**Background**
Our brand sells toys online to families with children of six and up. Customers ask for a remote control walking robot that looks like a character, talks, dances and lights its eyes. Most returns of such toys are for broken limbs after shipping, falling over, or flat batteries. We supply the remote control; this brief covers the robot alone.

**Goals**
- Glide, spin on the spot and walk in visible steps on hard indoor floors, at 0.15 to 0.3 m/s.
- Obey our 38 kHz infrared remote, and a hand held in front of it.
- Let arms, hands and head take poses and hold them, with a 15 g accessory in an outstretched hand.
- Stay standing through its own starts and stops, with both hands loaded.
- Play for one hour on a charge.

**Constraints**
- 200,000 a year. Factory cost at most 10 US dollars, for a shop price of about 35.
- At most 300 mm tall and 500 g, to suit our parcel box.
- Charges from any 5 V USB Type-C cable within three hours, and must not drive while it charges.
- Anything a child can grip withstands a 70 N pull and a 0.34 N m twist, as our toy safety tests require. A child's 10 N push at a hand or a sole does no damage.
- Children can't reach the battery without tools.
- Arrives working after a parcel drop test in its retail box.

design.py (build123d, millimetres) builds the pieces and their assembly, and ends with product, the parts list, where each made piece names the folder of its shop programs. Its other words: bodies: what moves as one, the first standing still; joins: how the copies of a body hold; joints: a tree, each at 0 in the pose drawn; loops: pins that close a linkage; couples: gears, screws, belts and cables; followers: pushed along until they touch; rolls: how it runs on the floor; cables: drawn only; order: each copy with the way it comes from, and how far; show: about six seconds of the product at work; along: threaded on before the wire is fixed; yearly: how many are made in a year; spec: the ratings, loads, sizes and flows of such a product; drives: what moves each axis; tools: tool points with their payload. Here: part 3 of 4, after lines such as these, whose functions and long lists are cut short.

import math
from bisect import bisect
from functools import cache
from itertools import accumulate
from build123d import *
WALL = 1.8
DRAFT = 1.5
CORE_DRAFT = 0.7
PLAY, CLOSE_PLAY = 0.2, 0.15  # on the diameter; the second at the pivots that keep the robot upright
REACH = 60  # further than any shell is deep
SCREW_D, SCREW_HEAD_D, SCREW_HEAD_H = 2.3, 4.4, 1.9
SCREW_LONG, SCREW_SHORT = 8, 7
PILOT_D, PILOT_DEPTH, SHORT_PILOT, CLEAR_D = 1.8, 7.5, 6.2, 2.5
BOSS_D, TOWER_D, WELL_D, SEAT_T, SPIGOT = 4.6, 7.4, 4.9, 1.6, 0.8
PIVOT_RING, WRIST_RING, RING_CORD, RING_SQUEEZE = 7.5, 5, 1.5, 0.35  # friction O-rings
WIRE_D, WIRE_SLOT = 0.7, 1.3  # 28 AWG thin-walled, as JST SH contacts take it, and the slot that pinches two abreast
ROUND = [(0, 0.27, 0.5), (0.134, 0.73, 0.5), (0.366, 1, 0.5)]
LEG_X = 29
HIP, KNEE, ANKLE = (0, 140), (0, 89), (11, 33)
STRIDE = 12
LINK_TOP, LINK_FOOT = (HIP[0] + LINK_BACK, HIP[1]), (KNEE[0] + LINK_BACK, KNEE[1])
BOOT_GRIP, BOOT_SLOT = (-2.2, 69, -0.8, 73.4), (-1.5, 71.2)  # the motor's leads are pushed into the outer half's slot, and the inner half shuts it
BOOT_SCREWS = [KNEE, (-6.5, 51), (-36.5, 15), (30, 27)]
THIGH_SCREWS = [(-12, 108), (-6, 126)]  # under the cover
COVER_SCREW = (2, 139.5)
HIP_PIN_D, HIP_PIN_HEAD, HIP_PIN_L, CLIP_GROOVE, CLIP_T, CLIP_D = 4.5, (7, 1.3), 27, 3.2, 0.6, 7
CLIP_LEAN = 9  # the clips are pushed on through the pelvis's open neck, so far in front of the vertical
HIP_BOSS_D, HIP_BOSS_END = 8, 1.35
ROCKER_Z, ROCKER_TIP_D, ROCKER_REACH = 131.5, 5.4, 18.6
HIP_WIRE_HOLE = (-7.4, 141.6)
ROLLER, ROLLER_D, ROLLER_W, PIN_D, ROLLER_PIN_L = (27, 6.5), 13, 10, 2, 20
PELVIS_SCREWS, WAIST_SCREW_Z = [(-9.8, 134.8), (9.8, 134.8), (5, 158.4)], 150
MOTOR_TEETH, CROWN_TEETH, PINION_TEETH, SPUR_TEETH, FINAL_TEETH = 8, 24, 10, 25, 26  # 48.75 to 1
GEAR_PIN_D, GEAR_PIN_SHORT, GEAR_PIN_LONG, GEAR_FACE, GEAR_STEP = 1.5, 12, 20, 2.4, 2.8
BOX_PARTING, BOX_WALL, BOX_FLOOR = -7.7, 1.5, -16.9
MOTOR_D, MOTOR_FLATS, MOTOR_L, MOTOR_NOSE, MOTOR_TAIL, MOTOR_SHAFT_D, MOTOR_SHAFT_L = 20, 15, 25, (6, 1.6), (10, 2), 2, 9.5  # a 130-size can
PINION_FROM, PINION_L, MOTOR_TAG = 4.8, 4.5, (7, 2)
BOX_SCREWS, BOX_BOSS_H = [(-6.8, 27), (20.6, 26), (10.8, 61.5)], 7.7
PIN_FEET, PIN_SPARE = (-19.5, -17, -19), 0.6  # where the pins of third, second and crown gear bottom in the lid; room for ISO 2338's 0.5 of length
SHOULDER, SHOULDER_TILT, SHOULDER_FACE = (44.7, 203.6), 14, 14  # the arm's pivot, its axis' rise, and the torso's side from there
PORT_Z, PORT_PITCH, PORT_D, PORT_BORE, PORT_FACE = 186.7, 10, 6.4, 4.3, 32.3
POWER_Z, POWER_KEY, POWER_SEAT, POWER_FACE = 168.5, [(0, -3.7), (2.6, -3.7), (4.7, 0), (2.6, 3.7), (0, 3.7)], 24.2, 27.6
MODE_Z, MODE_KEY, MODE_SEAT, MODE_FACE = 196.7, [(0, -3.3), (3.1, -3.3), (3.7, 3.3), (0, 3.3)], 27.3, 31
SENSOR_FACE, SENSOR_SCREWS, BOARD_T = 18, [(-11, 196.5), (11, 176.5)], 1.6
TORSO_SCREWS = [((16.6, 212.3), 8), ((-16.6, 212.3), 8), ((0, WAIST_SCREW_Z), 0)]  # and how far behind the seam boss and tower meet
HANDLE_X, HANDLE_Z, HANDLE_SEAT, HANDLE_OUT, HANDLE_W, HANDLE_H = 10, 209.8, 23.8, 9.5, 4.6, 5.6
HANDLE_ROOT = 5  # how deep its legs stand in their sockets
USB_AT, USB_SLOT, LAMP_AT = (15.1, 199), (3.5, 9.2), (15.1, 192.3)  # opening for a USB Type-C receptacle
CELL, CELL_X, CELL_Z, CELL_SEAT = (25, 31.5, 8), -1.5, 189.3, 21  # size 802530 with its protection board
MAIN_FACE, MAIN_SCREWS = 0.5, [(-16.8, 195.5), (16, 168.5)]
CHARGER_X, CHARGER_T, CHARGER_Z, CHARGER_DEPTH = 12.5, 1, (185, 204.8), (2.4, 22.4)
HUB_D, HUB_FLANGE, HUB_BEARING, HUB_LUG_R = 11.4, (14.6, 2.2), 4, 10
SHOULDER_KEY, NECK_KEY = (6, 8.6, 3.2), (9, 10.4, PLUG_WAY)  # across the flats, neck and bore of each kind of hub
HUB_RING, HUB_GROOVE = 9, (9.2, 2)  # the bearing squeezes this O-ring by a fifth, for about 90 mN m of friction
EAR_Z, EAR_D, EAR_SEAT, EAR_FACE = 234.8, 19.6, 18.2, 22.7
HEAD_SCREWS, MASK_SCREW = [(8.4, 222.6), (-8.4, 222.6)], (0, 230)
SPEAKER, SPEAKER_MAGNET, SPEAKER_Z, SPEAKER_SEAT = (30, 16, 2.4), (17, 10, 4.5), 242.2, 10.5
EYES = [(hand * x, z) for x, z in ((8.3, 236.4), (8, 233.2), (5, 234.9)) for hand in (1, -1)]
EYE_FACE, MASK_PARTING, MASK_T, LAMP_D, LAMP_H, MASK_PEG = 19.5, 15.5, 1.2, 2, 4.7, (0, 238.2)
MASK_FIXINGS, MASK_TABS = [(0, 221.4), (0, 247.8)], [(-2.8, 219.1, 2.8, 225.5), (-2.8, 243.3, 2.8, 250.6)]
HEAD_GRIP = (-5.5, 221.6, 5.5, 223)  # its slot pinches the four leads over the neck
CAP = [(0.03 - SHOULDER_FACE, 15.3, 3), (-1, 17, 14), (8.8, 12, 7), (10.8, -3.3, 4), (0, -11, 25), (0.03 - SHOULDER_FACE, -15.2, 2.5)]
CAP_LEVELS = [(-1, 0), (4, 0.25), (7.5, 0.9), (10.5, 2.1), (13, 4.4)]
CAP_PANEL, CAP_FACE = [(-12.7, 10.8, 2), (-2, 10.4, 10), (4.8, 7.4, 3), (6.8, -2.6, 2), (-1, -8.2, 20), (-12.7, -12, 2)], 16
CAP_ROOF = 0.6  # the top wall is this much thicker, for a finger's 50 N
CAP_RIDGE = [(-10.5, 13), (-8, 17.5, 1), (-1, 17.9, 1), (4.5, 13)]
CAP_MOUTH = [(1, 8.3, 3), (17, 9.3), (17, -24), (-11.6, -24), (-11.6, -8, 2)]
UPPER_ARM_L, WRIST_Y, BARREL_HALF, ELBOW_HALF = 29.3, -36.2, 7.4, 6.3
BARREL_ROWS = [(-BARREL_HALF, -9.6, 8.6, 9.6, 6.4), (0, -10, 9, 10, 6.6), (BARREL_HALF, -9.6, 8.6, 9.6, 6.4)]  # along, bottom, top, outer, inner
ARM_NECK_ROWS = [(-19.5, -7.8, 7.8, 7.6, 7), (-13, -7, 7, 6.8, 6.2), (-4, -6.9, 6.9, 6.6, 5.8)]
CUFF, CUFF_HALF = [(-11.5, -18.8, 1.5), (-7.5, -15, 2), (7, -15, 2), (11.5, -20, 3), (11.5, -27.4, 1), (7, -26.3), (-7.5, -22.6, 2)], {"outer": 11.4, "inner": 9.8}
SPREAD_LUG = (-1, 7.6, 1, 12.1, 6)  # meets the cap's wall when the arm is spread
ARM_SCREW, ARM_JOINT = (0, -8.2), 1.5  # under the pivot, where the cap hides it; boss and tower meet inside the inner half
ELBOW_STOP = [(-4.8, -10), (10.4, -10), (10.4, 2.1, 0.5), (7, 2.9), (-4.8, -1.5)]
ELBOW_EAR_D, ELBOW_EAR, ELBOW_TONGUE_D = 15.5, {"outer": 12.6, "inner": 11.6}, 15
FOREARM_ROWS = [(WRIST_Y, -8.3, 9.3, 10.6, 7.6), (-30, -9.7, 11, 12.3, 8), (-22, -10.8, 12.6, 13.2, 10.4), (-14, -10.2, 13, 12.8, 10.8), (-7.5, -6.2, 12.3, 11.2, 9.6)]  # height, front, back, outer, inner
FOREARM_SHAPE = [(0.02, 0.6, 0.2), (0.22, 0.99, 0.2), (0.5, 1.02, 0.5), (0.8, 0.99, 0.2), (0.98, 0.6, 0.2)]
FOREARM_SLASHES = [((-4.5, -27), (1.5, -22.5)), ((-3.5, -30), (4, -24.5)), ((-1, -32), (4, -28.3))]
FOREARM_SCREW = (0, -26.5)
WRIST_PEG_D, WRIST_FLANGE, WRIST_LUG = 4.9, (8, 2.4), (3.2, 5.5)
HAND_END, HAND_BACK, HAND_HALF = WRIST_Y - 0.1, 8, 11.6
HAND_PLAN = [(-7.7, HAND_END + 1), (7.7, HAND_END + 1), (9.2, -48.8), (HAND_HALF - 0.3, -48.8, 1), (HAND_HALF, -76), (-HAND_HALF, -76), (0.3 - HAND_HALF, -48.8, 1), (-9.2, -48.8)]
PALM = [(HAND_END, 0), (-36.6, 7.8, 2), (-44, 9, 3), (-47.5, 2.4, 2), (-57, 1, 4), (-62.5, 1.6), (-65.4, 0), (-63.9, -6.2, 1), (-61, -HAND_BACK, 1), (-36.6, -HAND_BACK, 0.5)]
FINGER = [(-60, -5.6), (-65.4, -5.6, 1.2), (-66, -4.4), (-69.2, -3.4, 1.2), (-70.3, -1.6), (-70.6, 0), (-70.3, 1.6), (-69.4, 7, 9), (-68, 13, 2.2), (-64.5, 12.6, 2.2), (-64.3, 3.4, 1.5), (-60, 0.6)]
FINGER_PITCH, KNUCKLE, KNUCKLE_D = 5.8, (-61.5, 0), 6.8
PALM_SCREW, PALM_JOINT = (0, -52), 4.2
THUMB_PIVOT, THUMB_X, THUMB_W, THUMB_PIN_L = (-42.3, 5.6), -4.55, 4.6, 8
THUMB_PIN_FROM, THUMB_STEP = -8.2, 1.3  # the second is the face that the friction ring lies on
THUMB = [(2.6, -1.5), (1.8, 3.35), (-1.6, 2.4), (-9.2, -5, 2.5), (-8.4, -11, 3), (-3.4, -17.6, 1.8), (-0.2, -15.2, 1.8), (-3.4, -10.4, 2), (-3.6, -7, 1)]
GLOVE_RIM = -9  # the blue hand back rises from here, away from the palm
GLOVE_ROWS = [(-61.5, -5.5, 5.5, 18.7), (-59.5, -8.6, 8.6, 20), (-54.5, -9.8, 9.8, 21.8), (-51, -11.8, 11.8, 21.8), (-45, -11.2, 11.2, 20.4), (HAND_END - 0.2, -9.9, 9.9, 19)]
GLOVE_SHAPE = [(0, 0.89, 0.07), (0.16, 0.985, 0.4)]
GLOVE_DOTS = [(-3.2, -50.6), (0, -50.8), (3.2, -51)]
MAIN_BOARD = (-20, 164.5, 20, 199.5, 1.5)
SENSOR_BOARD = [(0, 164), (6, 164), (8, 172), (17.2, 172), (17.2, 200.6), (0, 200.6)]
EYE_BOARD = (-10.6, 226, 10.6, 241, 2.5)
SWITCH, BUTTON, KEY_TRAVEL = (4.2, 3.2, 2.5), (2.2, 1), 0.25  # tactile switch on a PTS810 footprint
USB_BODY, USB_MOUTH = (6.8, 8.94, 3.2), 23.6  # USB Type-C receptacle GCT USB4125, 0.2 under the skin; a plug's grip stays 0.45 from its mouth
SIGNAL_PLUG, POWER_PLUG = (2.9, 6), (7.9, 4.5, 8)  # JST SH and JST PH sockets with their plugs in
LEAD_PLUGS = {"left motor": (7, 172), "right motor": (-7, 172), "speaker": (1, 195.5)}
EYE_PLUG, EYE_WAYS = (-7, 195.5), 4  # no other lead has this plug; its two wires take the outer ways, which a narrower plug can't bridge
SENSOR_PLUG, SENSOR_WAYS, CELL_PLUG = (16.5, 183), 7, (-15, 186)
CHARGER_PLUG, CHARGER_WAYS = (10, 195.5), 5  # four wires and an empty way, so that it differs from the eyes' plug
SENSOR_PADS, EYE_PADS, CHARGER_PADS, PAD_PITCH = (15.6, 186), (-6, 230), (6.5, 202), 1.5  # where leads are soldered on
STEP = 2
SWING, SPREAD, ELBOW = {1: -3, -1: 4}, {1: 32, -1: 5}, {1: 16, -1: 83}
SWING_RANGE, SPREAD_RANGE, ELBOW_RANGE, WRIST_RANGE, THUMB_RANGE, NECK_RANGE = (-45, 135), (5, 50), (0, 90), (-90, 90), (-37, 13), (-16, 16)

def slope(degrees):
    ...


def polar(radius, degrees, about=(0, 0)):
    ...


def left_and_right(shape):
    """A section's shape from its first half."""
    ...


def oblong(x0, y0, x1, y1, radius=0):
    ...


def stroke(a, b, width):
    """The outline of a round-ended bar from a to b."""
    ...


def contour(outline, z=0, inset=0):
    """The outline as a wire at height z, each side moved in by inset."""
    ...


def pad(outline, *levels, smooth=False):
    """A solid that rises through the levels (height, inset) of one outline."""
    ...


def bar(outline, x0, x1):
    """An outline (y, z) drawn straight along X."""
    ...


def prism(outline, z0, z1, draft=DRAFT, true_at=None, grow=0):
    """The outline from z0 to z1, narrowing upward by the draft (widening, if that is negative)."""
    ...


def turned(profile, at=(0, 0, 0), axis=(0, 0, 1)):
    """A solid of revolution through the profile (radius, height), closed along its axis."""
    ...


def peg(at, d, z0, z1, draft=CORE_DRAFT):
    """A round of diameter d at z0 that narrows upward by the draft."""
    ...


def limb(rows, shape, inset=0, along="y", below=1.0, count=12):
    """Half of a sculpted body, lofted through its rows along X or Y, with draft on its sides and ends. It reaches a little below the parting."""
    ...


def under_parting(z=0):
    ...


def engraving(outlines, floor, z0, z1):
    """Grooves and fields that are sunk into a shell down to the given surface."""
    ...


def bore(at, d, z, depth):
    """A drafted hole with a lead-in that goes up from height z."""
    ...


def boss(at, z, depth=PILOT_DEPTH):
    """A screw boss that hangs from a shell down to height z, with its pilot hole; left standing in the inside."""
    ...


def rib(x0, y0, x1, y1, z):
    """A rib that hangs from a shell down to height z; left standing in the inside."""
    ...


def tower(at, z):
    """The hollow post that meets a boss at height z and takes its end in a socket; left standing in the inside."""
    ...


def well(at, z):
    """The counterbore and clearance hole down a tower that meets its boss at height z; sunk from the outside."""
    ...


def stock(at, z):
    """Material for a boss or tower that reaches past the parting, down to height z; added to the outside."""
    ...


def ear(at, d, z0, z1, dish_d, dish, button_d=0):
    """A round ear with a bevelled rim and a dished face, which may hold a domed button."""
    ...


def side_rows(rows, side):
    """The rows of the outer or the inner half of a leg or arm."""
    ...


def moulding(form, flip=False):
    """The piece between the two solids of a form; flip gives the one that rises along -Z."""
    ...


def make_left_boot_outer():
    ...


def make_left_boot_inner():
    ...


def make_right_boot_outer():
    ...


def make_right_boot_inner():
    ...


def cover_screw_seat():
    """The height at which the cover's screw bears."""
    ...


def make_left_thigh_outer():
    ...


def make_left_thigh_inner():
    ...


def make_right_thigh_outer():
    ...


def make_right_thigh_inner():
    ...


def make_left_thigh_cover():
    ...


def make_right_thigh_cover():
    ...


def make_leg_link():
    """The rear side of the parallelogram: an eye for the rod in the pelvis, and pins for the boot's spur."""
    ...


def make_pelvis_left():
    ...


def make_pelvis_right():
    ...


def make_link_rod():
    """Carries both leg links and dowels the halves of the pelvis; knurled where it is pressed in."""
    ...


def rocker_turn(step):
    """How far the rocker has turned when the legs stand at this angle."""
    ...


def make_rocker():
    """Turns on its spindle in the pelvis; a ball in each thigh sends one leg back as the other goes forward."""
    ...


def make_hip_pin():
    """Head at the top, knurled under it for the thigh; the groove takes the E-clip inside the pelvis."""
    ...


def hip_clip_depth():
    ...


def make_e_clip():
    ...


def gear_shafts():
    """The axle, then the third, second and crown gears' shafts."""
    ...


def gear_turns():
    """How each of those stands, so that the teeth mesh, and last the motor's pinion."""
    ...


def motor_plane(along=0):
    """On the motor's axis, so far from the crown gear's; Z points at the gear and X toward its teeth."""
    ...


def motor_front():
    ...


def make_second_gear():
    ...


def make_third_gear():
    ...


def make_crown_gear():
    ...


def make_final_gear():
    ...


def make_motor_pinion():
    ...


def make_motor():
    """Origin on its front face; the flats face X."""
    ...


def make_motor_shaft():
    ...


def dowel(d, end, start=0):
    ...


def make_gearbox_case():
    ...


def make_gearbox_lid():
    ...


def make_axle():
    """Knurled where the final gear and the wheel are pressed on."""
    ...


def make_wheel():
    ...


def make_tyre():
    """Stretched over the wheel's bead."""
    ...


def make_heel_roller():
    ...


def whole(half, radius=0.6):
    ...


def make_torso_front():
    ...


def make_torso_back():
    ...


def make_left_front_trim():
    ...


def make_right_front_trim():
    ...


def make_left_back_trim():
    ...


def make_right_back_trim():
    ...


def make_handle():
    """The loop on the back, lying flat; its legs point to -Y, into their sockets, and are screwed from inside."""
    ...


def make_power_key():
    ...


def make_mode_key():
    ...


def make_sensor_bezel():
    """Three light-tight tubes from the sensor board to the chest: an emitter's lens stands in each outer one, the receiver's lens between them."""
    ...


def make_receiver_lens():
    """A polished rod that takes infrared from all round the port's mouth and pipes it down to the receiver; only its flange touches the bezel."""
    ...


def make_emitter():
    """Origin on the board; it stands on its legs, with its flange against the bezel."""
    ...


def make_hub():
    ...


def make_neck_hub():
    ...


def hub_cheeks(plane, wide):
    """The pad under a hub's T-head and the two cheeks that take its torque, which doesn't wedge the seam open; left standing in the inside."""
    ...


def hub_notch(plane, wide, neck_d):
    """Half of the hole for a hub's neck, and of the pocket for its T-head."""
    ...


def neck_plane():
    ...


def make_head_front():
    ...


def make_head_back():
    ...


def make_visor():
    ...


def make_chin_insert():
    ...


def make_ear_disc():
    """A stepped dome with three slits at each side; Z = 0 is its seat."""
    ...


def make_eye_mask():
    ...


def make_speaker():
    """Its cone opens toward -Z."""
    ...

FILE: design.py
# ======================================== Arms


@cache
def cap_form(face):
    """Half of a shoulder cap; the front one has the boss, the back one the screw well and the friction ring's seat."""
    back, hub_plane = face == "back", Plane((-SHOULDER_FACE, 0, 0), x_dir=(0, 0, 1), z_dir=(1, 0, 0))
    hollow = [(x, y - CAP_ROOF * (y > 0), radius) for x, y, radius in CAP]
    with BuildPart() as outside:
        add(pad(CAP, *CAP_LEVELS, smooth=True))
        add(pad(CAP_PANEL, (7, -0.3), (CAP_FACE - 2.9, 0), (CAP_FACE - 1.9, 1), (CAP_FACE - 1.7, 1.8), (CAP_FACE - 0.5, 2.8), (CAP_FACE, 4.6)))
        add(pad(CAP_RIDGE, (-0.7, 0), (4, 0.2), (6.5, 1.8)))
        add(peg((0, 0), TOWER_D + 2, -3, -0.2, 0))
        if back:
            add(well((0, 0), 0), mode=Mode.SUBTRACT)
    with BuildPart() as inside:
        add(pad(hollow, (-1.5, WALL + 0.12), (4, WALL + 0.25), (8.4, WALL + 1.1), (11.4, WALL + 2.8)))
        add(pad(CAP_PANEL, (7, WALL), (CAP_FACE - 4.4, WALL + 0.2), (CAP_FACE - 2.2, WALL + 2.2)))
        add(pad(CAP_MOUTH, (-1, 0), (4, 0.3), (6.8, 1.3), (BARREL_HALF + 0.5, 2.8)))
        add(hub_cheeks(hub_plane, SHOULDER_KEY[0]), mode=Mode.SUBTRACT)
        add(under_parting())
        add(hub_notch(hub_plane, *SHOULDER_KEY[:2]))
        if back:
            add(tower((0, 0), 0), mode=Mode.SUBTRACT)
            add(peg((0, 0), PIVOT_RING + 2 * RING_CORD, BARREL_HALF + RING_CORD - RING_SQUEEZE, REACH, -CORE_DRAFT), mode=Mode.SUBTRACT)
        else:
            add(boss((0, 0), 0, CAP_FACE - 2.5), mode=Mode.SUBTRACT)
            add(peg((0, 0), BOSS_D + 1.6, BARREL_HALF, REACH, -CORE_DRAFT), mode=Mode.SUBTRACT)
    return outside.part, inside.part


def make_left_cap_front():
    return moulding(cap_form("front"))


def make_left_cap_back():
    return moulding(cap_form("back"), flip=True)


def make_right_cap_front():
    return moulding(cap_form("front"), flip=True)


def make_right_cap_back():
    return moulding(cap_form("back"))


@cache
def upper_arm_form(side):
    """Barrel, neck, cuff and one ear of the elbow; one screw closes it under the barrel and one through the elbow."""
    outer, elbow, gap = side == "outer", (0, -UPPER_ARM_L), ELBOW_HALF + PLAY * (side == "inner")
    cuff, section = CUFF_HALF[side], left_and_right(ROUND)
    with BuildPart() as outside:
        add(limb(side_rows(BARREL_ROWS, side), section, along="x", count=5))
        add(limb(side_rows(ARM_NECK_ROWS, side), section, below=0.8, count=7))
        add(pad(CUFF, (-0.6, 0), (cuff - 4, 0.4), (cuff - 1.2, 1.5), (cuff, 2.6)))
        add(ear(elbow, ELBOW_EAR_D, gap - 1, ELBOW_EAR[side], 9.6, 0.9))
        add(peg(elbow, TOWER_D + 1.5, -2, gap, 0))
        if outer:
            add(stock(ARM_SCREW, -ARM_JOINT))
        else:
            add([well(elbow, 0), well(ARM_SCREW, ARM_JOINT)], mode=Mode.SUBTRACT)
            add(prism(oblong(*SPREAD_LUG[:4]), -0.4, SPREAD_LUG[4]))
    with BuildPart() as inside:
        add(under_parting())
        add(limb(side_rows(BARREL_ROWS, side), section, WALL, "x", count=5))
        add(limb(side_rows(ARM_NECK_ROWS, side), section, WALL, below=0.8, count=7))
        add(pad([(-8.8, -18.6), (-6.6, -16.8), (6.2, -16.8), (9.6, -20.6), (9.6, -22.6), (6, -20.4), (-7, -20)], (-1, 0), (cuff - 4, 0.3)))
        add(turned([(BOSS_D / 2 + 0.2, -BARREL_HALF - 1), (BOSS_D / 2 + 0.2, 0), (TOWER_D / 2 + 0.25, 0.5), (TOWER_D / 2 + 0.25, BARREL_HALF + 1)], axis=(1, 0, 0)))
        add(peg(elbow, ELBOW_TONGUE_D + 1.2, -1, gap))
        if outer:
            add([boss(elbow, 0), boss(ARM_SCREW, -ARM_JOINT, SHORT_PILOT)], mode=Mode.SUBTRACT)
            add(bore(elbow, PILOT_D, 0, PILOT_DEPTH))
        else:
            add(peg(elbow, PIVOT_RING + 2 * RING_CORD + 0.6, gap - 0.5, ELBOW_HALF + RING_CORD - RING_SQUEEZE))
            add([tower(elbow, 0), tower(ARM_SCREW, ARM_JOINT)], mode=Mode.SUBTRACT)
    return outside.part, inside.part


def make_left_upper_arm_outer():
    return moulding(upper_arm_form("outer"))


def make_left_upper_arm_inner():
    return moulding(upper_arm_form("inner"), flip=True)


def make_right_upper_arm_outer():
    return moulding(upper_arm_form("outer"), flip=True)


def make_right_upper_arm_inner():
    return moulding(upper_arm_form("inner"))


@cache
def forearm_form(side):
    outer = side == "outer"

    def skin(inset=0):
        return limb(side_rows(FOREARM_ROWS, side), FOREARM_SHAPE, inset, count=10)

    with BuildPart() as outside:
        add(skin())
        add(peg((0, 0), ELBOW_EAR_D + 0.8, ELBOW_HALF - 0.3, REACH, -DRAFT), mode=Mode.SUBTRACT)
        add(turned([(ELBOW_TONGUE_D / 2, -0.7), (ELBOW_TONGUE_D / 2 - 0.15, ELBOW_HALF - 0.4), (ELBOW_TONGUE_D / 2 - 0.5, ELBOW_HALF)]))
        add(prism(ELBOW_STOP, -0.5, ELBOW_HALF - 0.6))
        add(peg((0, 0), (BOSS_D if outer else TOWER_D) + 0.45, ELBOW_HALF - WALL - 0.3, REACH, -CORE_DRAFT), mode=Mode.SUBTRACT)
        if outer:
            add(engraving([stroke(a, b, 1.3) for a, b in FOREARM_SLASHES], skin(0.6), 8, 16), mode=Mode.SUBTRACT)
        else:
            add(stock(FOREARM_SCREW, 0))
            add(well(FOREARM_SCREW, 0), mode=Mode.SUBTRACT)
    with BuildPart() as inside:
        add(skin(WALL))
        add(peg((0, 0), ELBOW_EAR_D + 0.8 + 2 * WALL, ELBOW_HALF - WALL - 0.3, REACH, -DRAFT), mode=Mode.SUBTRACT)
        add(peg((0, 0), ELBOW_TONGUE_D - 2 * WALL, -1.2, ELBOW_HALF - WALL))
        add(prism(oblong(-3, -12, 8.4, -0.5), -1.1, ELBOW_HALF - WALL - 0.6))
        add(under_parting())
        add(turned([(WRIST_PEG_D / 2 + 0.1, WRIST_Y - 1), (WRIST_PEG_D / 2 + 0.1, WRIST_Y + WALL + 0.5)], axis=(0, 1, 0)))
        add((boss if outer else tower)(FOREARM_SCREW, 0), mode=Mode.SUBTRACT)
        if outer:
            add([rib(way * 4.3, WRIST_Y + 1, way * 5.6, WRIST_Y + 5.4, WRIST_LUG[0] / 2) for way in (1, -1)], mode=Mode.SUBTRACT)
    return outside.part, inside.part


def make_left_forearm_outer():
    return moulding(forearm_form("outer"))


def make_left_forearm_inner():
    return moulding(forearm_form("inner"), flip=True)


def make_right_forearm_outer():
    return moulding(forearm_form("outer"), flip=True)


def make_right_forearm_inner():
    return moulding(forearm_form("inner"))


def thumb_pin_hole():
    """Drawn by a slide from the thumb's side."""
    return turned([(PIN_D / 2 + 0.2, -30), (PIN_D / 2 + 0.1, THUMB_PIN_FROM - 0.1), (PIN_D / 2 - 0.02, THUMB_PIN_FROM + 0.1), (PIN_D / 2 - 0.02, THUMB_PIN_FROM + THUMB_PIN_L + 0.1)], (0, *THUMB_PIVOT), (1, 0, 0))


def wrist_flange_y():
    """The face that squeezes the wrist's ring against the forearm's wall."""
    return WRIST_Y + WALL + RING_CORD - RING_SQUEEZE + 0.05


def hand(flip):
    """Palm, curled fingers and wrist peg, parted on XY."""
    flange, (flange_d, flange_t) = wrist_flange_y(), WRIST_FLANGE
    side, r, across = HAND_HALF - 0.2, KNUCKLE_D / 2, Location(Plane.YZ)
    creases = [(k * FINGER_PITCH + step, inset) for k in (-1, 0, 1) for step, inset in ((-0.9, 0), (0, 0.75), (0.9, 0))]
    with BuildPart() as palm:
        add(across * pad(PALM, (-HAND_HALF - 0.3, 0.9), (1.2 - HAND_HALF, 0), (HAND_HALF - 1.2, 0), (HAND_HALF + 0.3, 0.9)))
        add(across * pad(FINGER, (-HAND_HALF - 0.2, 0.9), (1.1 - HAND_HALF, 0), *creases, (HAND_HALF - 1.1, 0), (HAND_HALF + 0.2, 0.9)))
        add(pad(HAND_PLAN, (-15, 15 * slope(CORE_DRAFT)), (0, 0), (15, 15 * slope(CORE_DRAFT))), mode=Mode.INTERSECT)
        add(turned([(WRIST_PEG_D / 2, HAND_END - 1), (WRIST_PEG_D / 2, flange), (flange_d / 2, flange + 0.05), (flange_d / 2, flange + flange_t - 0.1), (0, flange + flange_t)], axis=(0, 1, 0)))
        add(prism(oblong(-WRIST_LUG[0] / 2, flange + 0.1, WRIST_LUG[0] / 2, flange + flange_t - 0.15), 2, WRIST_LUG[1], CORE_DRAFT, WRIST_LUG[1]))
        add([turned([(r, side - 2), (r, side + 0.3), (r - 1.2, side + 0.45), (r - 1.4, side + 0.9), (0, side + 1.2)], (0, *KNUCKLE), (way, 0, 0)) for way in (1, -1)])
        hollow = pad([(-5.7, -38.6), (5.7, -38.6), (7.2, -50.6), (9.2, -50.6), (9.2, -57), (-9.2, -57), (-9.2, -50.6), (-7.2, -50.6)], (-HAND_BACK - 1, 0), (-0.9, 0.3))
        add(hollow + prism(oblong(1.4, -43.4, 5.4, -39.2), -2, 6) - tower(PALM_SCREW, -PALM_JOINT), mode=Mode.SUBTRACT)
        add(prism(oblong(THUMB_X - THUMB_W / 2 - 0.1, -50, THUMB_X + THUMB_W / 2 + 0.1, THUMB_PIVOT[0] + 3.6), THUMB_PIVOT[1] - 3.4, 14, -0.55), mode=Mode.SUBTRACT)
        add(Pos(Z=-HAND_BACK / 2) * pad(oblong(2 - HAND_HALF, -65.2, HAND_HALF - 2, -58.6, 1.5), (0, 1), (2, 0.3), (20, 0)), mode=Mode.SUBTRACT)
        add([well(PALM_SCREW, -PALM_JOINT), thumb_pin_hole()], mode=Mode.SUBTRACT)
        if flip:
            mirror(about=Plane.XY, mode=Mode.REPLACE)
    return palm.part


def make_left_hand():
    return hand(flip=True)


def make_right_hand():
    return hand(flip=False)

@cache
def hand_back_form():
    """The blue back of either hand; its flaps cover the wrist block and the thumb's pin."""
    deck = HAND_BACK - GLOVE_RIM
    with BuildPart() as outside:
        add(limb(GLOVE_ROWS, left_and_right(GLOVE_SHAPE), count=16))
        add([turned([(0, 20.7), (0.9, 21), (1.5, 22.4)], (*at, 0)) for at in GLOVE_DOTS], mode=Mode.SUBTRACT)
    with BuildPart() as inside:
        add(under_parting())
        add(prism([(-7.5, -34), (7.5, -34), (9.4, -50), (-9.4, -50)], -1, deck, CORE_DRAFT, deck, grow=0.15))
        add(bar([(-41.3, -0.5), (-45.3, 0.8, 4), (-47, 6.5, 6), (-48.4, deck), (-80, deck), (-80, -0.5)], -20, 20))
        add(bar([(-40.6, -0.5), (-37.4, 1, 4), (-36, 6), (-34, 6), (-34, -0.5)], -20, 20))
        add(pad([(-5.8, -45), (5.8, -45), (6.6, -57), (-6.6, -57)], (deck - 1, 0), (deck + 1.6, 1.2)))
        add(boss(PALM_SCREW, PALM_JOINT - GLOVE_RIM, SHORT_PILOT), mode=Mode.SUBTRACT)
    return outside.part, inside.part


def make_hand_back():
    return moulding(hand_back_form())


def make_thumb():
    """Origin at its pin, X toward the hand's back."""
    half = THUMB_W / 2
    with BuildPart() as thumb:
        add(pad(THUMB, (-half + 0.3, 0.7), (-half + 1, 0.04), (0, 0), (half - 1, 0.04), (half - 0.3, 0.7)))
        for at, r in (((0, 0), 3.1), ((-6.2, -6.3), 2.7)):
            add(turned([(r - 0.5, -half), (r - 0.04, 0.5 - half), (r, 0), (r - 0.04, half - 0.5), (r - 0.5, half)], (*at, 0)))
        add(peg((0, 0), 8.4, THUMB_STEP, THUMB_W, -DRAFT), mode=Mode.SUBTRACT)
        Cylinder((PIN_D + PLAY) / 2, THUMB_W, mode=Mode.SUBTRACT)
    return thumb.part


def o_ring(bore_d):
    with BuildPart() as ring:
        Torus((bore_d + RING_CORD) / 2, RING_CORD / 2)
    return ring.part


def make_pivot_ring():
    return o_ring(PIVOT_RING)


def make_hub_ring():
    return o_ring(HUB_RING)


def make_wrist_ring():
    return o_ring(WRIST_RING)


def make_thumb_ring():
    return o_ring(PIN_D)


# ======================================== Boards and bought parts


def board(outline, holes, thickness=BOARD_T):
    with BuildPart() as plate:
        with BuildSketch():
            add(Face(contour(outline)))
            for at, d in holes:
                with Locations(at):
                    Circle(d / 2, mode=Mode.SUBTRACT)
        extrude(amount=thickness)
    return plate.part


def board_plans():
    """Outline and holes of each board."""
    return {"main": (oblong(*MAIN_BOARD), [(at, CLEAR_D) for at in MAIN_SCREWS]),
            "sensor": (whole(SENSOR_BOARD, 1), [(at, CLEAR_D) for at in SENSOR_SCREWS]),
            "eye": (oblong(*EYE_BOARD), [(MASK_SCREW, BOSS_D + 0.6), (MASK_PEG, 2.1)]),
            "charger": (oblong(CHARGER_DEPTH[0], CHARGER_Z[0], CHARGER_DEPTH[1], CHARGER_Z[1], 0.5), [])}


def make_main_board():
    return board(*board_plans()["main"])


def make_sensor_board():
    return board(*board_plans()["sensor"])


def make_eye_board():
    return board(*board_plans()["eye"])


def make_charger_board():
    return board(*board_plans()["charger"], CHARGER_T)


def block(length, width, height, radius=0):
    with BuildPart() as body:
        add(prism(oblong(-length / 2, -width / 2, length / 2, width / 2, radius), 0, height, 0))
    return body.part


def make_cell():
    return block(*CELL, 1.5)


def make_key_switch():
    with BuildPart() as switch:
        add(block(*SWITCH[:2], SWITCH[2] - KEY_TRAVEL))
        add(peg((0, 0), BUTTON[0] + 0.06, SWITCH[2] - BUTTON[1] - KEY_TRAVEL, SWITCH[2], 0), mode=Mode.SUBTRACT)
    return switch.part


def make_key_button():
    with BuildPart() as button:
        add(peg((0, 0), BUTTON[0], SWITCH[2] - BUTTON[1], SWITCH[2], 0))
    return button.part


def make_eye_lamp():
    r, top = LAMP_D / 2, LAMP_H
    with BuildPart() as lamp:
        add(block(2.2, 2.2, 1.1))
        add(turned([(r, 1), (r, top, 0.8), (0, top)]))
    return lamp.part


def make_usb_socket():
    """The mouth is at the origin and faces +X."""
    deep, wide, high = USB_BODY
    with BuildPart() as receptacle:
        add(bar(oblong(-wide / 2, 0, wide / 2, high, 1.5), -deep, 0))
        add(bar(oblong(0.3 - wide / 2, 0.3, wide / 2 - 0.3, high - 0.3, 1.2), 1.1 - deep, 1), mode=Mode.SUBTRACT)
        add(bar(oblong(-3.35, high / 2 - 0.35, 3.35, high / 2 + 0.35), 1 - deep, -1.7))
    return receptacle.part


def make_lead_plug():
    return block(4, *SIGNAL_PLUG)


def make_eye_plug():
    return block(EYE_WAYS + 2, *SIGNAL_PLUG)


def make_charger_plug():
    return block(CHARGER_WAYS + 2, *SIGNAL_PLUG)


def make_sensor_plug():
    return block(SENSOR_WAYS + 2, *SIGNAL_PLUG)


def make_cell_plug():
    return block(*POWER_PLUG)


def tapping_screw(length):
    r, head = SCREW_D / 2, SCREW_HEAD_D / 2
    with BuildPart() as screw:
        add(turned([(0.25, -length), (r, 0.8 * SCREW_D - length), (r, 0), (head, 0), (head, 1.1), (head - 0.75, SCREW_HEAD_H)]))
        with Locations((0, 0, SCREW_HEAD_H)):
            for turn in (0, 90):
                Box(2.4, 0.5, 2, rotation=(0, 0, turn), mode=Mode.SUBTRACT)
    return screw.part


def make_long_screw():
    return tapping_screw(SCREW_LONG)


def make_short_screw():
    return tapping_screw(SCREW_SHORT)


def make_short_gear_pin():
    return dowel(GEAR_PIN_D, GEAR_PIN_SHORT)


def make_long_gear_pin():
    return dowel(GEAR_PIN_D, GEAR_PIN_LONG)


def make_roller_pin():
    return dowel(PIN_D, ROLLER_PIN_L)


def make_thumb_pin():
    return dowel(PIN_D, THUMB_PIN_L)


# ======================================== Where everything stands; a side is 1 for the robot's left and -1 for its right

SIDES = (1, -1)
TRUNK = Location(Plane.XZ)
SIDEWAYS = Location(Plane.YZ)
UPSIDE_DOWN = Rot(X=180)


def turn_about(at, degrees):
    return Pos(*at) * Rot(Z=degrees) * Pos(-at[0], -at[1])


def leg(side):
    return Pos(side * LEG_X) * SIDEWAYS


def thigh(side):
    return leg(side) * turn_about(HIP, -side * STEP)


def link(side):
    return leg(side) * turn_about(LINK_TOP, -side * STEP)


def boot(side):
    return thigh(side) * turn_about(KNEE, side * STEP)


def rocker():
    return Pos(0, HIP[0], ROCKER_Z) * Rot(Z=-rocker_turn(STEP))


def gear(side, number):
    return boot(side) * Pos(*gear_shafts()[number]) * Rot(Z=gear_turns()[number])


def motor(side):
    return boot(side) * Location(motor_plane(motor_front()))


def cap(side):
    u, v = polar(1, SHOULDER_TILT)
    return shoulder(side) * Location(Plane((0, 0, 0), x_dir=(side * u, 0, v), z_dir=(0, -side, 0)))


def shoulder(side):
    tilt = Rot(Y=-side * SHOULDER_TILT)
    return Pos(side * SHOULDER[0], 0, SHOULDER[1]) * tilt * Rot(X=-SWING[side]) * tilt.inverse()


def upper_arm(side):
    return shoulder(side) * Rot(Y=-side * SPREAD[side]) * SIDEWAYS


def forearm(side):
    return upper_arm(side) * Pos(0, -UPPER_ARM_L) * Rot(Z=-ELBOW[side])


def glove(side):
    return forearm(side) * Rot(Y=90 - 90 * side) * Pos(Z=GLOVE_RIM)


def thumb(side):
    return forearm(side) * Location(Plane((THUMB_X, THUMB_PIVOT[0], -side * THUMB_PIVOT[1]), x_dir=(0, 0, side), z_dir=(-side, 0, 0)))


def shoulder_hub(side):
    return cap(side) * Location(Plane((-SHOULDER_FACE, 0, 0), x_dir=(0, 0, 1), z_dir=(1, 0, 0))) * Rot(Z=90 - 90 * side)


def hubs():
    return [shoulder_hub(1), shoulder_hub(-1), TRUNK * Location(neck_plane())]


def facing(frame, at, z, way):
    """A place at height z on the side (1 or -1) of a frame's XY, its Z pointing away from that plane."""
    return frame * Pos(*at, way * z) * (Rot() if way > 0 else UPSIDE_DOWN)


def on_main(at):
    return TRUNK * Pos(*at, -MAIN_FACE)


if __name__ == "__main__":
    long_screw, short_screw, arm_hub, hub_ring, emitter = make_long_screw(), make_short_screw(), make_hub(), make_hub_ring(), make_emitter()
    ear_disc, eye_lamp, key_switch, key_button, lead_plug = make_ear_disc(), make_eye_lamp(), make_key_switch(), make_key_button(), make_lead_plug()
    leg_link, hip_pin, e_clip, heel_roller, roller_pin = make_leg_link(), make_hip_pin(), make_e_clip(), make_heel_roller(), make_roller_pin()
    gearbox_case, gearbox_lid, axle, wheel, tyre = make_gearbox_case(), make_gearbox_lid(), make_axle(), make_wheel(), make_tyre()
    final_gear, third_gear, second_gear, crown_gear = make_final_gear(), make_third_gear(), make_second_gear(), make_crown_gear()
    motor_can, motor_shaft, motor_pinion = make_motor(), make_motor_shaft(), make_motor_pinion()
    short_gear_pin, long_gear_pin = make_short_gear_pin(), make_long_gear_pin()
    hand_back, thumb_piece, thumb_pin, pivot_ring, wrist_ring = make_hand_back(), make_thumb(), make_thumb_pin(), make_pivot_ring(), make_wrist_ring()
    thumb_ring, ring_lift = make_thumb_ring(), (RING_CORD - RING_SQUEEZE) / 2
    assembly = Compound(children=[
        TRUNK * make_torso_front(),  # Torso front-1
        TRUNK * make_torso_back(),  # Torso back-1
        TRUNK * make_left_front_trim(),  # Left front trim-1
        TRUNK * make_right_front_trim(),  # Right front trim-1
        TRUNK * make_left_back_trim(),  # Left back trim-1
        TRUNK * make_right_back_trim(),  # Right back trim-1
        Pos(0, HANDLE_SEAT, HANDLE_Z) * make_handle(),  # Handle-1
        *[TRUNK * Pos(side * HANDLE_X, HANDLE_Z, HANDLE_ROOT + SEAT_T - HANDLE_SEAT) * long_screw for side in SIDES],  # Handle screw
        TRUNK * Pos(0, POWER_Z) * make_power_key(),  # Power key-1
        TRUNK * Pos(0, MODE_Z) * make_mode_key(),  # Mode key-1
        TRUNK * Pos(0, PORT_Z) * make_sensor_bezel(),  # Sensor bezel-1
        TRUNK * Pos(0, PORT_Z) * make_receiver_lens(),  # Receiver lens-1
        *[TRUNK * Pos(side * PORT_PITCH, PORT_Z, SENSOR_FACE) * emitter for side in SIDES],  # Emitter
        TRUNK * Pos(Z=SENSOR_FACE - BOARD_T) * make_sensor_board(),  # Sensor board-1
        *[TRUNK * Pos(0, z, SENSOR_FACE) * key_switch for z in (POWER_Z, MODE_Z)],  # Key switch
        *[TRUNK * Pos(0, z, SENSOR_FACE) * key_button for z in (POWER_Z, MODE_Z)],  # Key button
        *[TRUNK * Pos(*at, SENSOR_FACE - BOARD_T) * UPSIDE_DOWN * short_screw for at in SENSOR_SCREWS],  # Sensor screw
        TRUNK * Pos(Z=-MAIN_FACE - BOARD_T) * make_main_board(),  # Main board-1
        *[on_main(at) * lead_plug for at in LEAD_PLUGS.values()],  # Lead plug
        on_main(EYE_PLUG) * make_eye_plug(),  # Eye plug-1
        on_main(CHARGER_PLUG) * make_charger_plug(),  # Charger plug-1
        on_main(SENSOR_PLUG) * Rot(Z=90) * make_sensor_plug(),  # Sensor plug-1
        on_main(CELL_PLUG) * Rot(Z=90) * make_cell_plug(),  # Cell plug-1
        *[on_main(at) * short_screw for at in MAIN_SCREWS],  # Board screw
        Pos(CHARGER_X) * SIDEWAYS * make_charger_board(),  # Charger board-1
        Pos(CHARGER_X + CHARGER_T) * SIDEWAYS * Pos(USB_MOUTH, USB_AT[1]) * make_usb_socket(),  # USB socket-1
        TRUNK * Pos(CELL_X, CELL_Z, -CELL_SEAT) * make_cell(),  # Cell-1
        *[facing(TRUNK, at, behind + SEAT_T, -1) * long_screw for at, behind in TORSO_SCREWS],  # Torso screw
        *[shoulder_hub(side) * arm_hub for side in SIDES],  # Hub
        hubs()[2] * make_neck_hub(),  # Neck hub-1
        *[place * Pos(Z=-HUB_BEARING / 2) * hub_ring for place in hubs()],  # Hub ring
        TRUNK * make_head_front(),  # Head front-1
        TRUNK * make_head_back(),  # Head back-1
        TRUNK * make_visor(),  # Visor-1
        TRUNK * make_chin_insert(),  # Chin insert-1
        *[Pos(0, 0, EAR_Z) * Rot(Z=90 - 90 * side) * Pos(EAR_SEAT) * SIDEWAYS * ear_disc for side in SIDES],  # Ear disc
        TRUNK * make_eye_mask(),  # Eye mask-1
        TRUNK * Pos(Z=EYE_FACE - BOARD_T) * make_eye_board(),  # Eye board-1
        *[TRUNK * Pos(*at, EYE_FACE) * eye_lamp for at in EYES],  # Eye lamp
        *[TRUNK * Pos(*at, MASK_PARTING) * UPSIDE_DOWN * short_screw for at in MASK_FIXINGS],  # Mask screw
        TRUNK * Pos(0, SPEAKER_Z, -SPEAKER_SEAT) * make_speaker(),  # Speaker-1
        *[facing(TRUNK, at, SEAT_T, -1) * long_screw for at in (*HEAD_SCREWS, MASK_SCREW)],  # Head screw
        SIDEWAYS * make_pelvis_left(),  # Pelvis left-1
        SIDEWAYS * make_pelvis_right(),  # Pelvis right-1
        *[facing(SIDEWAYS, at, SPIGOT + SEAT_T, 1) * long_screw for at in PELVIS_SCREWS],  # Pelvis screw
        SIDEWAYS * Pos(*LINK_TOP) * make_link_rod(),  # Link rod-1
        rocker() * make_rocker(),  # Rocker-1
        *[facing(leg(side), HIP, -HIP_BOSS_END, side) * hip_pin for side in SIDES],  # Hip pin
        *[facing(leg(side), HIP, -HIP_BOSS_END - hip_clip_depth() - CLIP_T - 0.025, side) * Rot(Z=side * (CLIP_LEAN - 90)) * e_clip for side in SIDES],  # Hip clip
        thigh(1) * make_left_thigh_outer(),  # Left thigh outer-1
        thigh(1) * make_left_thigh_inner(),  # Left thigh inner-1
        thigh(1) * make_left_thigh_cover(),  # Left thigh cover-1
        thigh(-1) * make_right_thigh_outer(),  # Right thigh outer-1
        thigh(-1) * make_right_thigh_inner(),  # Right thigh inner-1
        thigh(-1) * make_right_thigh_cover(),  # Right thigh cover-1
        *[facing(thigh(side), at, SEAT_T, side) * long_screw for side in SIDES for at in THIGH_SCREWS],  # Thigh screw
        *[facing(thigh(side), COVER_SCREW, cover_screw_seat(), side) * short_screw for side in SIDES],  # Cover screw
        *[link(side) * leg_link for side in SIDES],  # Leg link
        boot(1) * make_left_boot_outer(),  # Left boot outer-1
        boot(1) * make_left_boot_inner(),  # Left boot inner-1
        boot(-1) * make_right_boot_outer(),  # Right boot outer-1
        boot(-1) * make_right_boot_inner(),  # Right boot inner-1
        *[facing(boot(side), at, SEAT_T, -side) * long_screw for side in SIDES for at in BOOT_SCREWS],  # Boot screw
        *[boot(side) * Pos(*ROLLER) * heel_roller for side in SIDES],  # Heel roller
        *[boot(side) * Pos(*ROLLER, -ROLLER_PIN_L / 2) * roller_pin for side in SIDES],  # Roller pin
        *[boot(side) * Pos(Z=BOX_PARTING) * gearbox_case for side in SIDES],  # Gearbox case
        *[boot(side) * Pos(Z=BOX_PARTING) * gearbox_lid for side in SIDES],  # Gearbox lid
        *[facing(boot(side), at, BOX_WALL - BOX_PARTING, -1) * short_screw for side in SIDES for at in BOX_SCREWS],  # Gearbox screw
        *[motor(side) * motor_can for side in SIDES],  # Motor
        *[motor(side) * motor_shaft for side in SIDES],  # Motor shaft
        *[motor(side) * Pos(Z=MOTOR_SHAFT_L - PINION_L) * Rot(Z=gear_turns()[4]) * motor_pinion for side in SIDES],  # Motor pinion
        *[gear(side, 3) * crown_gear for side in SIDES],  # Crown gear
        *[gear(side, 2) * second_gear for side in SIDES],  # Second gear
        *[gear(side, 1) * third_gear for side in SIDES],  # Third gear
        *[gear(side, 0) * final_gear for side in SIDES],  # Final gear
        *[gear(side, 3) * Pos(Z=PIN_FEET[2]) * long_gear_pin for side in SIDES],  # Crown pin
        *[gear(side, number) * Pos(Z=PIN_FEET[number - 1]) * short_gear_pin for side in SIDES for number in (2, 1)],  # Gear pin
        *[gear(side, 0) * axle for side in SIDES],  # Axle
        *[gear(side, 0) * wheel for side in SIDES],  # Wheel
        *[gear(side, 0) * tyre for side in SIDES],  # Tyre
        cap(1) * make_left_cap_front(),  # Left cap front-1
        cap(1) * make_left_cap_back(),  # Left cap back-1
        cap(-1) * make_right_cap_front(),  # Right cap front-1
        cap(-1) * make_right_cap_back(),  # Right cap back-1
        *[facing(cap(side), (0, 0), SEAT_T, -side) * long_screw for side in SIDES],  # Cap screw
        *[facing(cap(side), (0, 0), BARREL_HALF + ring_lift, -side) * pivot_ring for side in SIDES],  # Spread ring
        upper_arm(1) * make_left_upper_arm_outer(),  # Left upper arm outer-1
        upper_arm(1) * make_left_upper_arm_inner(),  # Left upper arm inner-1
        upper_arm(-1) * make_right_upper_arm_outer(),  # Right upper arm outer-1
        upper_arm(-1) * make_right_upper_arm_inner(),  # Right upper arm inner-1
        *[facing(upper_arm(side), (0, -UPPER_ARM_L), SEAT_T, -side) * long_screw for side in SIDES],  # Elbow screw
        *[facing(upper_arm(side), ARM_SCREW, ARM_JOINT + SEAT_T, -side) * short_screw for side in SIDES],  # Arm screw
        *[facing(upper_arm(side), (0, -UPPER_ARM_L), ELBOW_HALF + ring_lift, -side) * pivot_ring for side in SIDES],  # Elbow ring
        forearm(1) * make_left_forearm_outer(),  # Left forearm outer-1
        forearm(1) * make_left_forearm_inner(),  # Left forearm inner-1
        forearm(-1) * make_right_forearm_outer(),  # Right forearm outer-1
        forearm(-1) * make_right_forearm_inner(),  # Right forearm inner-1
        *[facing(forearm(side), FOREARM_SCREW, SEAT_T, -side) * long_screw for side in SIDES],  # Forearm screw
        *[forearm(side) * Pos(0, WRIST_Y + WALL + ring_lift + 0.05) * Rot(X=90) * wrist_ring for side in SIDES],  # Wrist ring
        forearm(1) * make_left_hand(),  # Left hand-1
        forearm(-1) * make_right_hand(),  # Right hand-1
        *[glove(side) * hand_back for side in SIDES],  # Hand back
        *[facing(forearm(side), PALM_SCREW, SEAT_T - PALM_JOINT, -side) * short_screw for side in SIDES],  # Palm screw
        *[thumb(side) * thumb_piece for side in SIDES],  # Thumb
        *[thumb(side) * Pos(Z=THUMB_STEP + ring_lift) * thumb_ring for side in SIDES],  # Thumb ring
        *[forearm(side) * Pos(THUMB_PIN_FROM, THUMB_PIVOT[0], -side * THUMB_PIVOT[1]) * Rot(Y=90) * thumb_pin for side in SIDES],  # Thumb pin
    ])


# ======================================== The product

WHITE, BLUE, BLACK, NYLON = "white plastic", "#1238b0 plastic", "black plastic", "#ece6d2 plastic"
DC_MOTOR = "brushed DC motor, 130 size, knurled shaft, 3.7 V 9000 rpm 1 A stalled, with 100 nF across it"
TACT_SWITCH = "tactile switch 4.2 x 3.2 x 2.5 with return dome, 12 V 50 mA"
NAME = {1: "left", -1: "right"}
NUMBER = {1: 1, -1: 2}
FORWARD, BACKWARD, UP = [0, -1, 0], [0, 1, 0], [0, 0, 1]


def spot(place, x=0, y=0, z=0):
    return [round(v, 3) for v in (place * Pos(x, y, z)).position]


def way(place, x=0, y=0, z=1):
    return [round(v, 5) for v in (place * Pos(x, y, z)).position - place.position]


def of(side, *names, each=1):
    """The copies of these pieces on one side; a name in lower case has a left and a right piece."""
    first = each * (NUMBER[side] - 1) + 1
    return [f"{NAME[side].title()} {name}-1" if name.islower() else f"{name}-{first + k}" for name in names for k in range(each)]


def every(name, count):
    return [f"{name}-{k + 1}" for k in range(count)]


def moulded(finish, material, *names):
    return {name: {"folder": name.lower().replace(" ", "_"), "material": material, "finish": finish} for name in names}


def handed(*names):
    return [f"{hand} {name}" for name in names for hand in ("Left", "Right")]


def bought(what, *names, **more):
    return {name: {"bought": what, **more} for name in names}


def hinge(name, on, moves, at, axis, limits=None, now=0, **more):
    return {"name": name, "type": "hinge", "on": on, "moves": moves, "at": at, "axis": axis, **({"range": [end - now for end in limits]} if limits else {}), **more}


def put(copies, toward=None, travel=20, **more):
    return {"put": copies, **({"from": toward, "travel": travel} if toward else {}), **more}


def group(name, *steps):
    return {"group": name, "steps": list(steps)}


def limb_bodies(side):
    return {f"{NAME[side]} {body}": copies for body, copies in {
        "thigh": of(side, "thigh outer", "thigh inner", "thigh cover", "Cover screw", "Hip pin", "Hip clip") + of(side, "Thigh screw", each=2),
        "link": of(side, "Leg link"),
        "boot": of(side, "boot outer", "boot inner", "Gearbox case", "Gearbox lid", "Motor", "Crown pin", "Roller pin") + of(side, "Gear pin", each=2)
        + of(side, "Gearbox screw", each=3) + of(side, "Boot screw", each=4),
        "wheel": of(side, "Axle", "Final gear", "Wheel", "Tyre"),
        "third gear": of(side, "Third gear"),
        "second gear": of(side, "Second gear"),
        "crown gear": of(side, "Crown gear"),
        "rotor": of(side, "Motor shaft", "Motor pinion"),
        "roller": of(side, "Heel roller"),
        "cap": of(side, "cap front", "cap back", "Cap screw", "Spread ring", "Hub", "Hub ring"),
        "upper arm": of(side, "upper arm outer", "upper arm inner", "Elbow screw", "Arm screw", "Elbow ring"),
        "forearm": of(side, "forearm outer", "forearm inner", "Forearm screw", "Wrist ring"),
        "hand": of(side, "hand", "Hand back", "Palm screw", "Thumb pin", "Thumb ring"),
        "thumb": of(side, "Thumb")}.items()}

def limb_joints(side):
    s, across, stride = NAME[side], [1, 0, 0], (-STRIDE, STRIDE)
    shafts = zip(("wheel", "third gear", "second gear", "crown gear"), gear_shafts())
    return [
        # The legs have no drive of their own: the feet push them along, and the friction of the gear trains holds them
        hinge(f"{s} hip", "torso", f"{s} thigh", spot(leg(side), *HIP), [-1, 0, 0], stride, side * STEP, holds_by="load"),
        hinge(f"{s} knee", f"{s} thigh", f"{s} boot", spot(thigh(side), *KNEE), across, stride, side * STEP, holds_by="load"),
        hinge(f"{s} link", "torso", f"{s} link", spot(leg(side), *LINK_TOP), [-1, 0, 0], stride, side * STEP, holds_by="load"),
        *[hinge(f"{s} {body}", f"{s} boot", f"{s} {body}", spot(boot(side), *at), across) for body, at in shafts],
        hinge(f"{s} rotor", f"{s} boot", f"{s} rotor", spot(motor(side)), way(motor(side))),
        hinge(f"{s} roller", f"{s} boot", f"{s} roller", spot(boot(side), *ROLLER), across),
        hinge(f"{s} shoulder", "torso", f"{s} cap", spot(cap(side)), way(cap(side), -side, 0, 0), SWING_RANGE, SWING[side], after={f"{s} spread": SPREAD[1] - SPREAD[side]}, holds_by=[*of(side, "Hub ring"), "Torso front-1"]),
        hinge(f"{s} spread", f"{s} cap", f"{s} upper arm", spot(cap(side)), way(cap(side)), SPREAD_RANGE, SPREAD[side], after={f"{s} elbow": ELBOW[-1] - ELBOW[side]}, holds_by=of(side, "Spread ring", "upper arm outer")),
        hinge(f"{s} elbow", f"{s} upper arm", f"{s} forearm", spot(forearm(side)), way(forearm(side), z=-1), ELBOW_RANGE, ELBOW[side], after={f"{s} spread": SPREAD[1] - SPREAD[side]}, holds_by=of(side, "Elbow ring", "forearm inner")),
        hinge(f"{s} wrist", f"{s} forearm", f"{s} hand", spot(forearm(side), 0, WRIST_Y), way(forearm(side), 0, side, 0), WRIST_RANGE, holds_by=of(side, "Wrist ring", "hand")),
        hinge(f"{s} thumb", f"{s} hand", f"{s} thumb", spot(thumb(side)), way(thumb(side)), THUMB_RANGE, holds_by=of(side, "Thumb ring", "Thumb"))]


def gear_couples(side):
    s = NAME[side]
    train = [("wheel", "Final gear"), ("third gear", "Third gear"), ("second gear", "Second gear"), ("crown gear", "Crown gear"), ("rotor", "Motor pinion")]
    ratios = [-FINAL_TEETH / PINION_TEETH, -SPUR_TEETH / PINION_TEETH, -SPUR_TEETH / PINION_TEETH, -CROWN_TEETH / MOTOR_TEETH]
    return [{"follows": f"{s} {b[0]}", "drive": f"{s} {a[0]}", "ratio": ratio, "between": of(side, b[1], a[1])} for a, b, ratio in zip(train, train[1:], ratios)]


def leg_steps(side):
    s, across, out, inward = NAME[side], [1, 0, 0], [side, 0, 0], [-side, 0, 0]
    return [
        group(f"{s} motor", put(of(side, "Motor", "Motor shaft")), put(of(side, "Motor pinion"), way(motor(side)), 6)),
        group(f"{s} case", put(of(side, "Gearbox case")), put([f"@{s} motor"], [-1, 0, 0])),
        group(f"{s} axle", put(of(side, "Axle")), put(of(side, "Final gear"), [-1, 0, 0], 15)),
        group(f"{s} wheel", put(of(side, "Wheel")), put(of(side, "Tyre"), across, 12)),
        group(f"{s} gearbox", put(of(side, "Gearbox lid")), put(of(side, "Crown pin") + of(side, "Gear pin", each=2), across, 12), put([f"@{s} axle"], across),
              *[put(of(side, name), across, 15) for name in ("Third gear", "Second gear", "Crown gear")], put([f"@{s} case"], across, 30),
              put(of(side, "Gearbox screw", each=3), [-1, 0, 0], 18), put([f"@{s} wheel"], across, 28)),
        group(f"{s} hip", put(of(side, "thigh inner")), put(of(side, "Hip pin"), out, 30)),
        group(f"{s} leg", put(of(side, "boot outer")), put([f"@{s} gearbox"], inward, 25), put(of(side, "Roller pin"), inward, 12), put(of(side, "Heel roller"), inward, 16),
              put(of(side, "thigh outer"), inward, 12), put(of(side, "Leg link"), inward, 8), put([f"@{s} hip"], inward), put(of(side, "boot inner"), inward, 25),
              put(of(side, "Boot screw", each=4), inward, 32), put(of(side, "Thigh screw", each=2), out), put(of(side, "thigh cover"), out, 6), put(of(side, "Cover screw"), out, 12))]


def arm_steps(side):
    s, back = NAME[side], way(cap(side), z=-side)
    palm, inward = way(forearm(side), z=-side), way(upper_arm(side), z=-side)
    return [
        group(f"{s} hand", put(of(side, "hand")), put(of(side, "Thumb"), palm, 14), put(of(side, "Thumb ring"), palm, 14), put(of(side, "Thumb pin"), way(forearm(side), -1, 0, 0), 12),
              put(of(side, "Hand back"), way(forearm(side), z=side)), put(of(side, "Palm screw"), palm, 22), put(of(side, "Wrist ring"), in_place="opened")),
        group(f"{s} forearm", put(of(side, "forearm outer")), put([f"@{s} hand"], palm, 16), put(of(side, "forearm inner"), palm, 16), put(of(side, "Forearm screw"), palm)),
        group(f"{s} upper arm", put(of(side, "upper arm outer")), put([f"@{s} forearm"], inward, 15), put(of(side, "Elbow ring"), inward, 5),
              put(of(side, "upper arm inner"), inward, 15), put(of(side, "Elbow screw", "Arm screw"), inward)),
        group(f"{s} hub", put(of(side, "Hub")), put(of(side, "Hub ring"), in_place="opened")),
        group(f"{s} arm", put(of(side, "cap front")), put([f"@{s} upper arm"], back, 22), put([f"@{s} hub"], back, 12), put(of(side, "Spread ring"), back, 5),
              put(of(side, "cap back"), back, 22), put(of(side, "Cap screw"), back, 24))]


def lead(colour, start, end, *points):
    """A wire through (body, point) pairs; it leaves along start and arrives along end."""
    chords = [Vector(b[1]) - Vector(a[1]) for a, b in zip(points, points[1:])]
    ways = [start, *(list((a / a.length ** 2 + b / b.length ** 2).normalized()) for a, b in zip(chords, chords[1:])), end]
    return {"d": WIRE_D, "finish": f"{colour} plastic", "through": [[body, [round(v, 2) for v in at], [round(v, 3) for v in toward]] for (body, at), toward in zip(points, ways)]}


def leads():
    top, wires, abreast = MAIN_FACE - SIGNAL_PLUG[1], [], WIRE_SLOT / 2
    # The eye lead is 70 long above its slot and lies looped in the crown, so that the face lies beside the head while the chest is closed
    loop = [(-2.5, -1, 226), (-5.5, 0, 230.5), (-5, 2, 241), (-4, 2, 250), (-4, -2.5, 254.5), (-4, -7, 250), (-5.5, -8, 236), (EYE_PADS[0], -12.5, EYE_PADS[1] + 0.5)]
    for colour, k in (("red", -0.5), ("black", 0.5)):
        for side in SIDES:
            s, (x, z), (hole, high) = NAME[side], LEAD_PLUGS[f"{NAME[side]} motor"], HIP_WIRE_HOLE
            down_thigh = [(-8.2, 140, -6), (-11.2, 134, -4), (-12, 126, -4), (-7, 113, -3), (-6.5, 100, -1.5), (-7.7, 88, 0), (-7.7, 82.5, 0), (-7.7, 79.5, 0)]
            tag = spot(motor(side), 0, 2 * k * MOTOR_TAG[0], -MOTOR_L - MOTOR_TAG[1])
            wires.append(lead(colour, FORWARD, way(motor(side)), *[("torso", at) for at in (
                (x + k, top, z), (x + k, top - 3.4, z - 4), (x + k, -6, 161), (x + k, -5.5, 152), (side * 11.5, hole + 0.5, high + 2 + k), (side * 16.3, hole, high + k))],
                *[(f"{s} thigh", spot(thigh(side), u + side * k, v, side * w)) for u, v, w in down_thigh],
                *[(f"{s} boot", spot(boot(side), u, BOOT_SLOT[1] + side * k * abreast, side * 1.1)) for u in BOOT_GRIP[::2]], (f"{s} boot", [tag[0] + k, tag[1] + 1, tag[2] + 7]), (f"{s} boot", tag)))
        for (x, z), apart, j, end, *onward in (
                (EYE_PLUG, EYE_WAYS - 1, -1, FORWARD, *[(u + k, v, w) for u, v, w in loop], (EYE_PADS[0] + k, BOARD_T - EYE_FACE, EYE_PADS[1])),
                (LEAD_PLUGS["speaker"], 1, 1, BACKWARD, (3.2 + k, 2, 225.3 - k), (6.5 + k, 2, 230), (10 + k, 3, 239), (11.5 + 2 * k, SPEAKER_SEAT - SPEAKER[2], SPEAKER_Z))):
            wires.append(lead(colour, FORWARD, end, *[("torso", at) for at in ((x + apart * k, top, z), (0.9 * x + k, top - 3.1, z + 3.8), (0.6 * x + 0.3 * j + k, top + 0.3, z + 7.1), (0.8 * (j + k) + 0.15 * x, -1.9, 205))],
                              *[("head", at) for at in ((k, 0.6 + 0.5 * j, 210), *[(k * abreast, 1.5 + 0.38 * j, height) for height in (HEAD_GRIP[1] - 2, *HEAD_GRIP[1::2])], *onward)]))
    for colour, contact, k in (("red", -2, -1.5), ("black", -1, -0.5), ("white", 0, 0.5), ("yellow", 2, 1.5)):
        x, z = CHARGER_PLUG
        wires.append(lead(colour, FORWARD, [1, 0, 0], *[("torso", at) for at in (
            (x + contact, top, z), (x + k - 1, top - 3.3, z + 3.3), (x + k - 2, top, z + 6.5), (x - 3.5 + k, 2.5 - k, 201.8), (CHARGER_X, CHARGER_PADS[0] - PAD_PITCH * k, CHARGER_PADS[1]))]))
    for colour, k in (("red", -1), ("black", 0), ("white", 1)):
        (x, z), cell_top = CELL_PLUG, CELL_Z + CELL[1] / 2
        wires.append(lead(colour, UP, BACKWARD, *[("torso", at) for at in (
            (-3 + k, 16, cell_top), (-3.5 + k, 13, cell_top + 2.8), (-7.5 + k, 5.5, 206.5), (-11 + k, -4, 203), (-13 + k, -11, 197), (x + k, -12, z + 4 + 2 * k), (x, MAIN_FACE - POWER_PLUG[2], z + 2 * k))]))
    # The sensor lead is 100 long and lies folded across the chest, so that it is plugged in with the chest lying beside the back
    fold = [(13, -8.7, 182.5), (-4, -8.7, 178.5), (-20, -8.5, 176.5), (-23.5, -11, 176.5), (-20, -13.5, 176.5), (-4, -13, 179.5), (11.5, -12.5, 185)]
    for k in range(-(SENSOR_WAYS // 2), SENSOR_WAYS // 2 + 1):
        wires.append(lead("grey", FORWARD, FORWARD, *[("torso", at) for at in (
            (SENSOR_PLUG[0], top, SENSOR_PLUG[1] + k), *[(x, y, z + 0.8 * k) for x, y, z in fold], (SENSOR_PADS[0], BOARD_T - SENSOR_FACE, SENSOR_PADS[1] + k * PAD_PITCH))]))
    return wires


product = {
    "name": "Gesture-controlled walking toy robot",
    "yearly": 200000,
    "pieces": {
        **moulded(WHITE, "ABS", "Torso front", "Torso back", "Handle", "Head front", "Head back", "Pelvis left", "Pelvis right", "Thumb", "Wheel",
                  *handed("thigh outer", "thigh inner", "boot outer", "boot inner", "upper arm outer", "upper arm inner", "forearm outer", "forearm inner", "hand")),
        **moulded(BLUE, "ABS", "Power key", "Mode key", "Chin insert", "Hand back", *handed("front trim", "back trim", "thigh cover", "cap front", "cap back")),
        **moulded(BLACK, "ABS", "Sensor bezel", "Eye mask"),
        **moulded("silver paint", "ABS", "Ear disc"),
        **moulded("#301014 clear", "PC", "Visor", "Receiver lens"),
        **moulded(NYLON, "acetal (POM)", "Hub", "Neck hub", "Rocker", "Gearbox case", "Gearbox lid", "Motor pinion", "Crown gear", "Second gear", "Third gear", "Final gear", "Heel roller"),
        **moulded(BLACK, "acetal (POM)", "Leg link"),
        **moulded("black rubber", "TPE", "Tyre"),
        **moulded("nickel", "cold-heading steel C10C", "Hip pin", "Link rod", "Axle"),
        **moulded("green", "FR4", "Main board", "Sensor board", "Eye board", "Charger board"),
        **bought(f"TAPPING {SCREW_D}x{SCREW_LONG}", "Torso screw", "Head screw", "Pelvis screw", "Thigh screw", "Boot screw", "Cap screw", "Elbow screw", "Forearm screw", "Handle screw"),
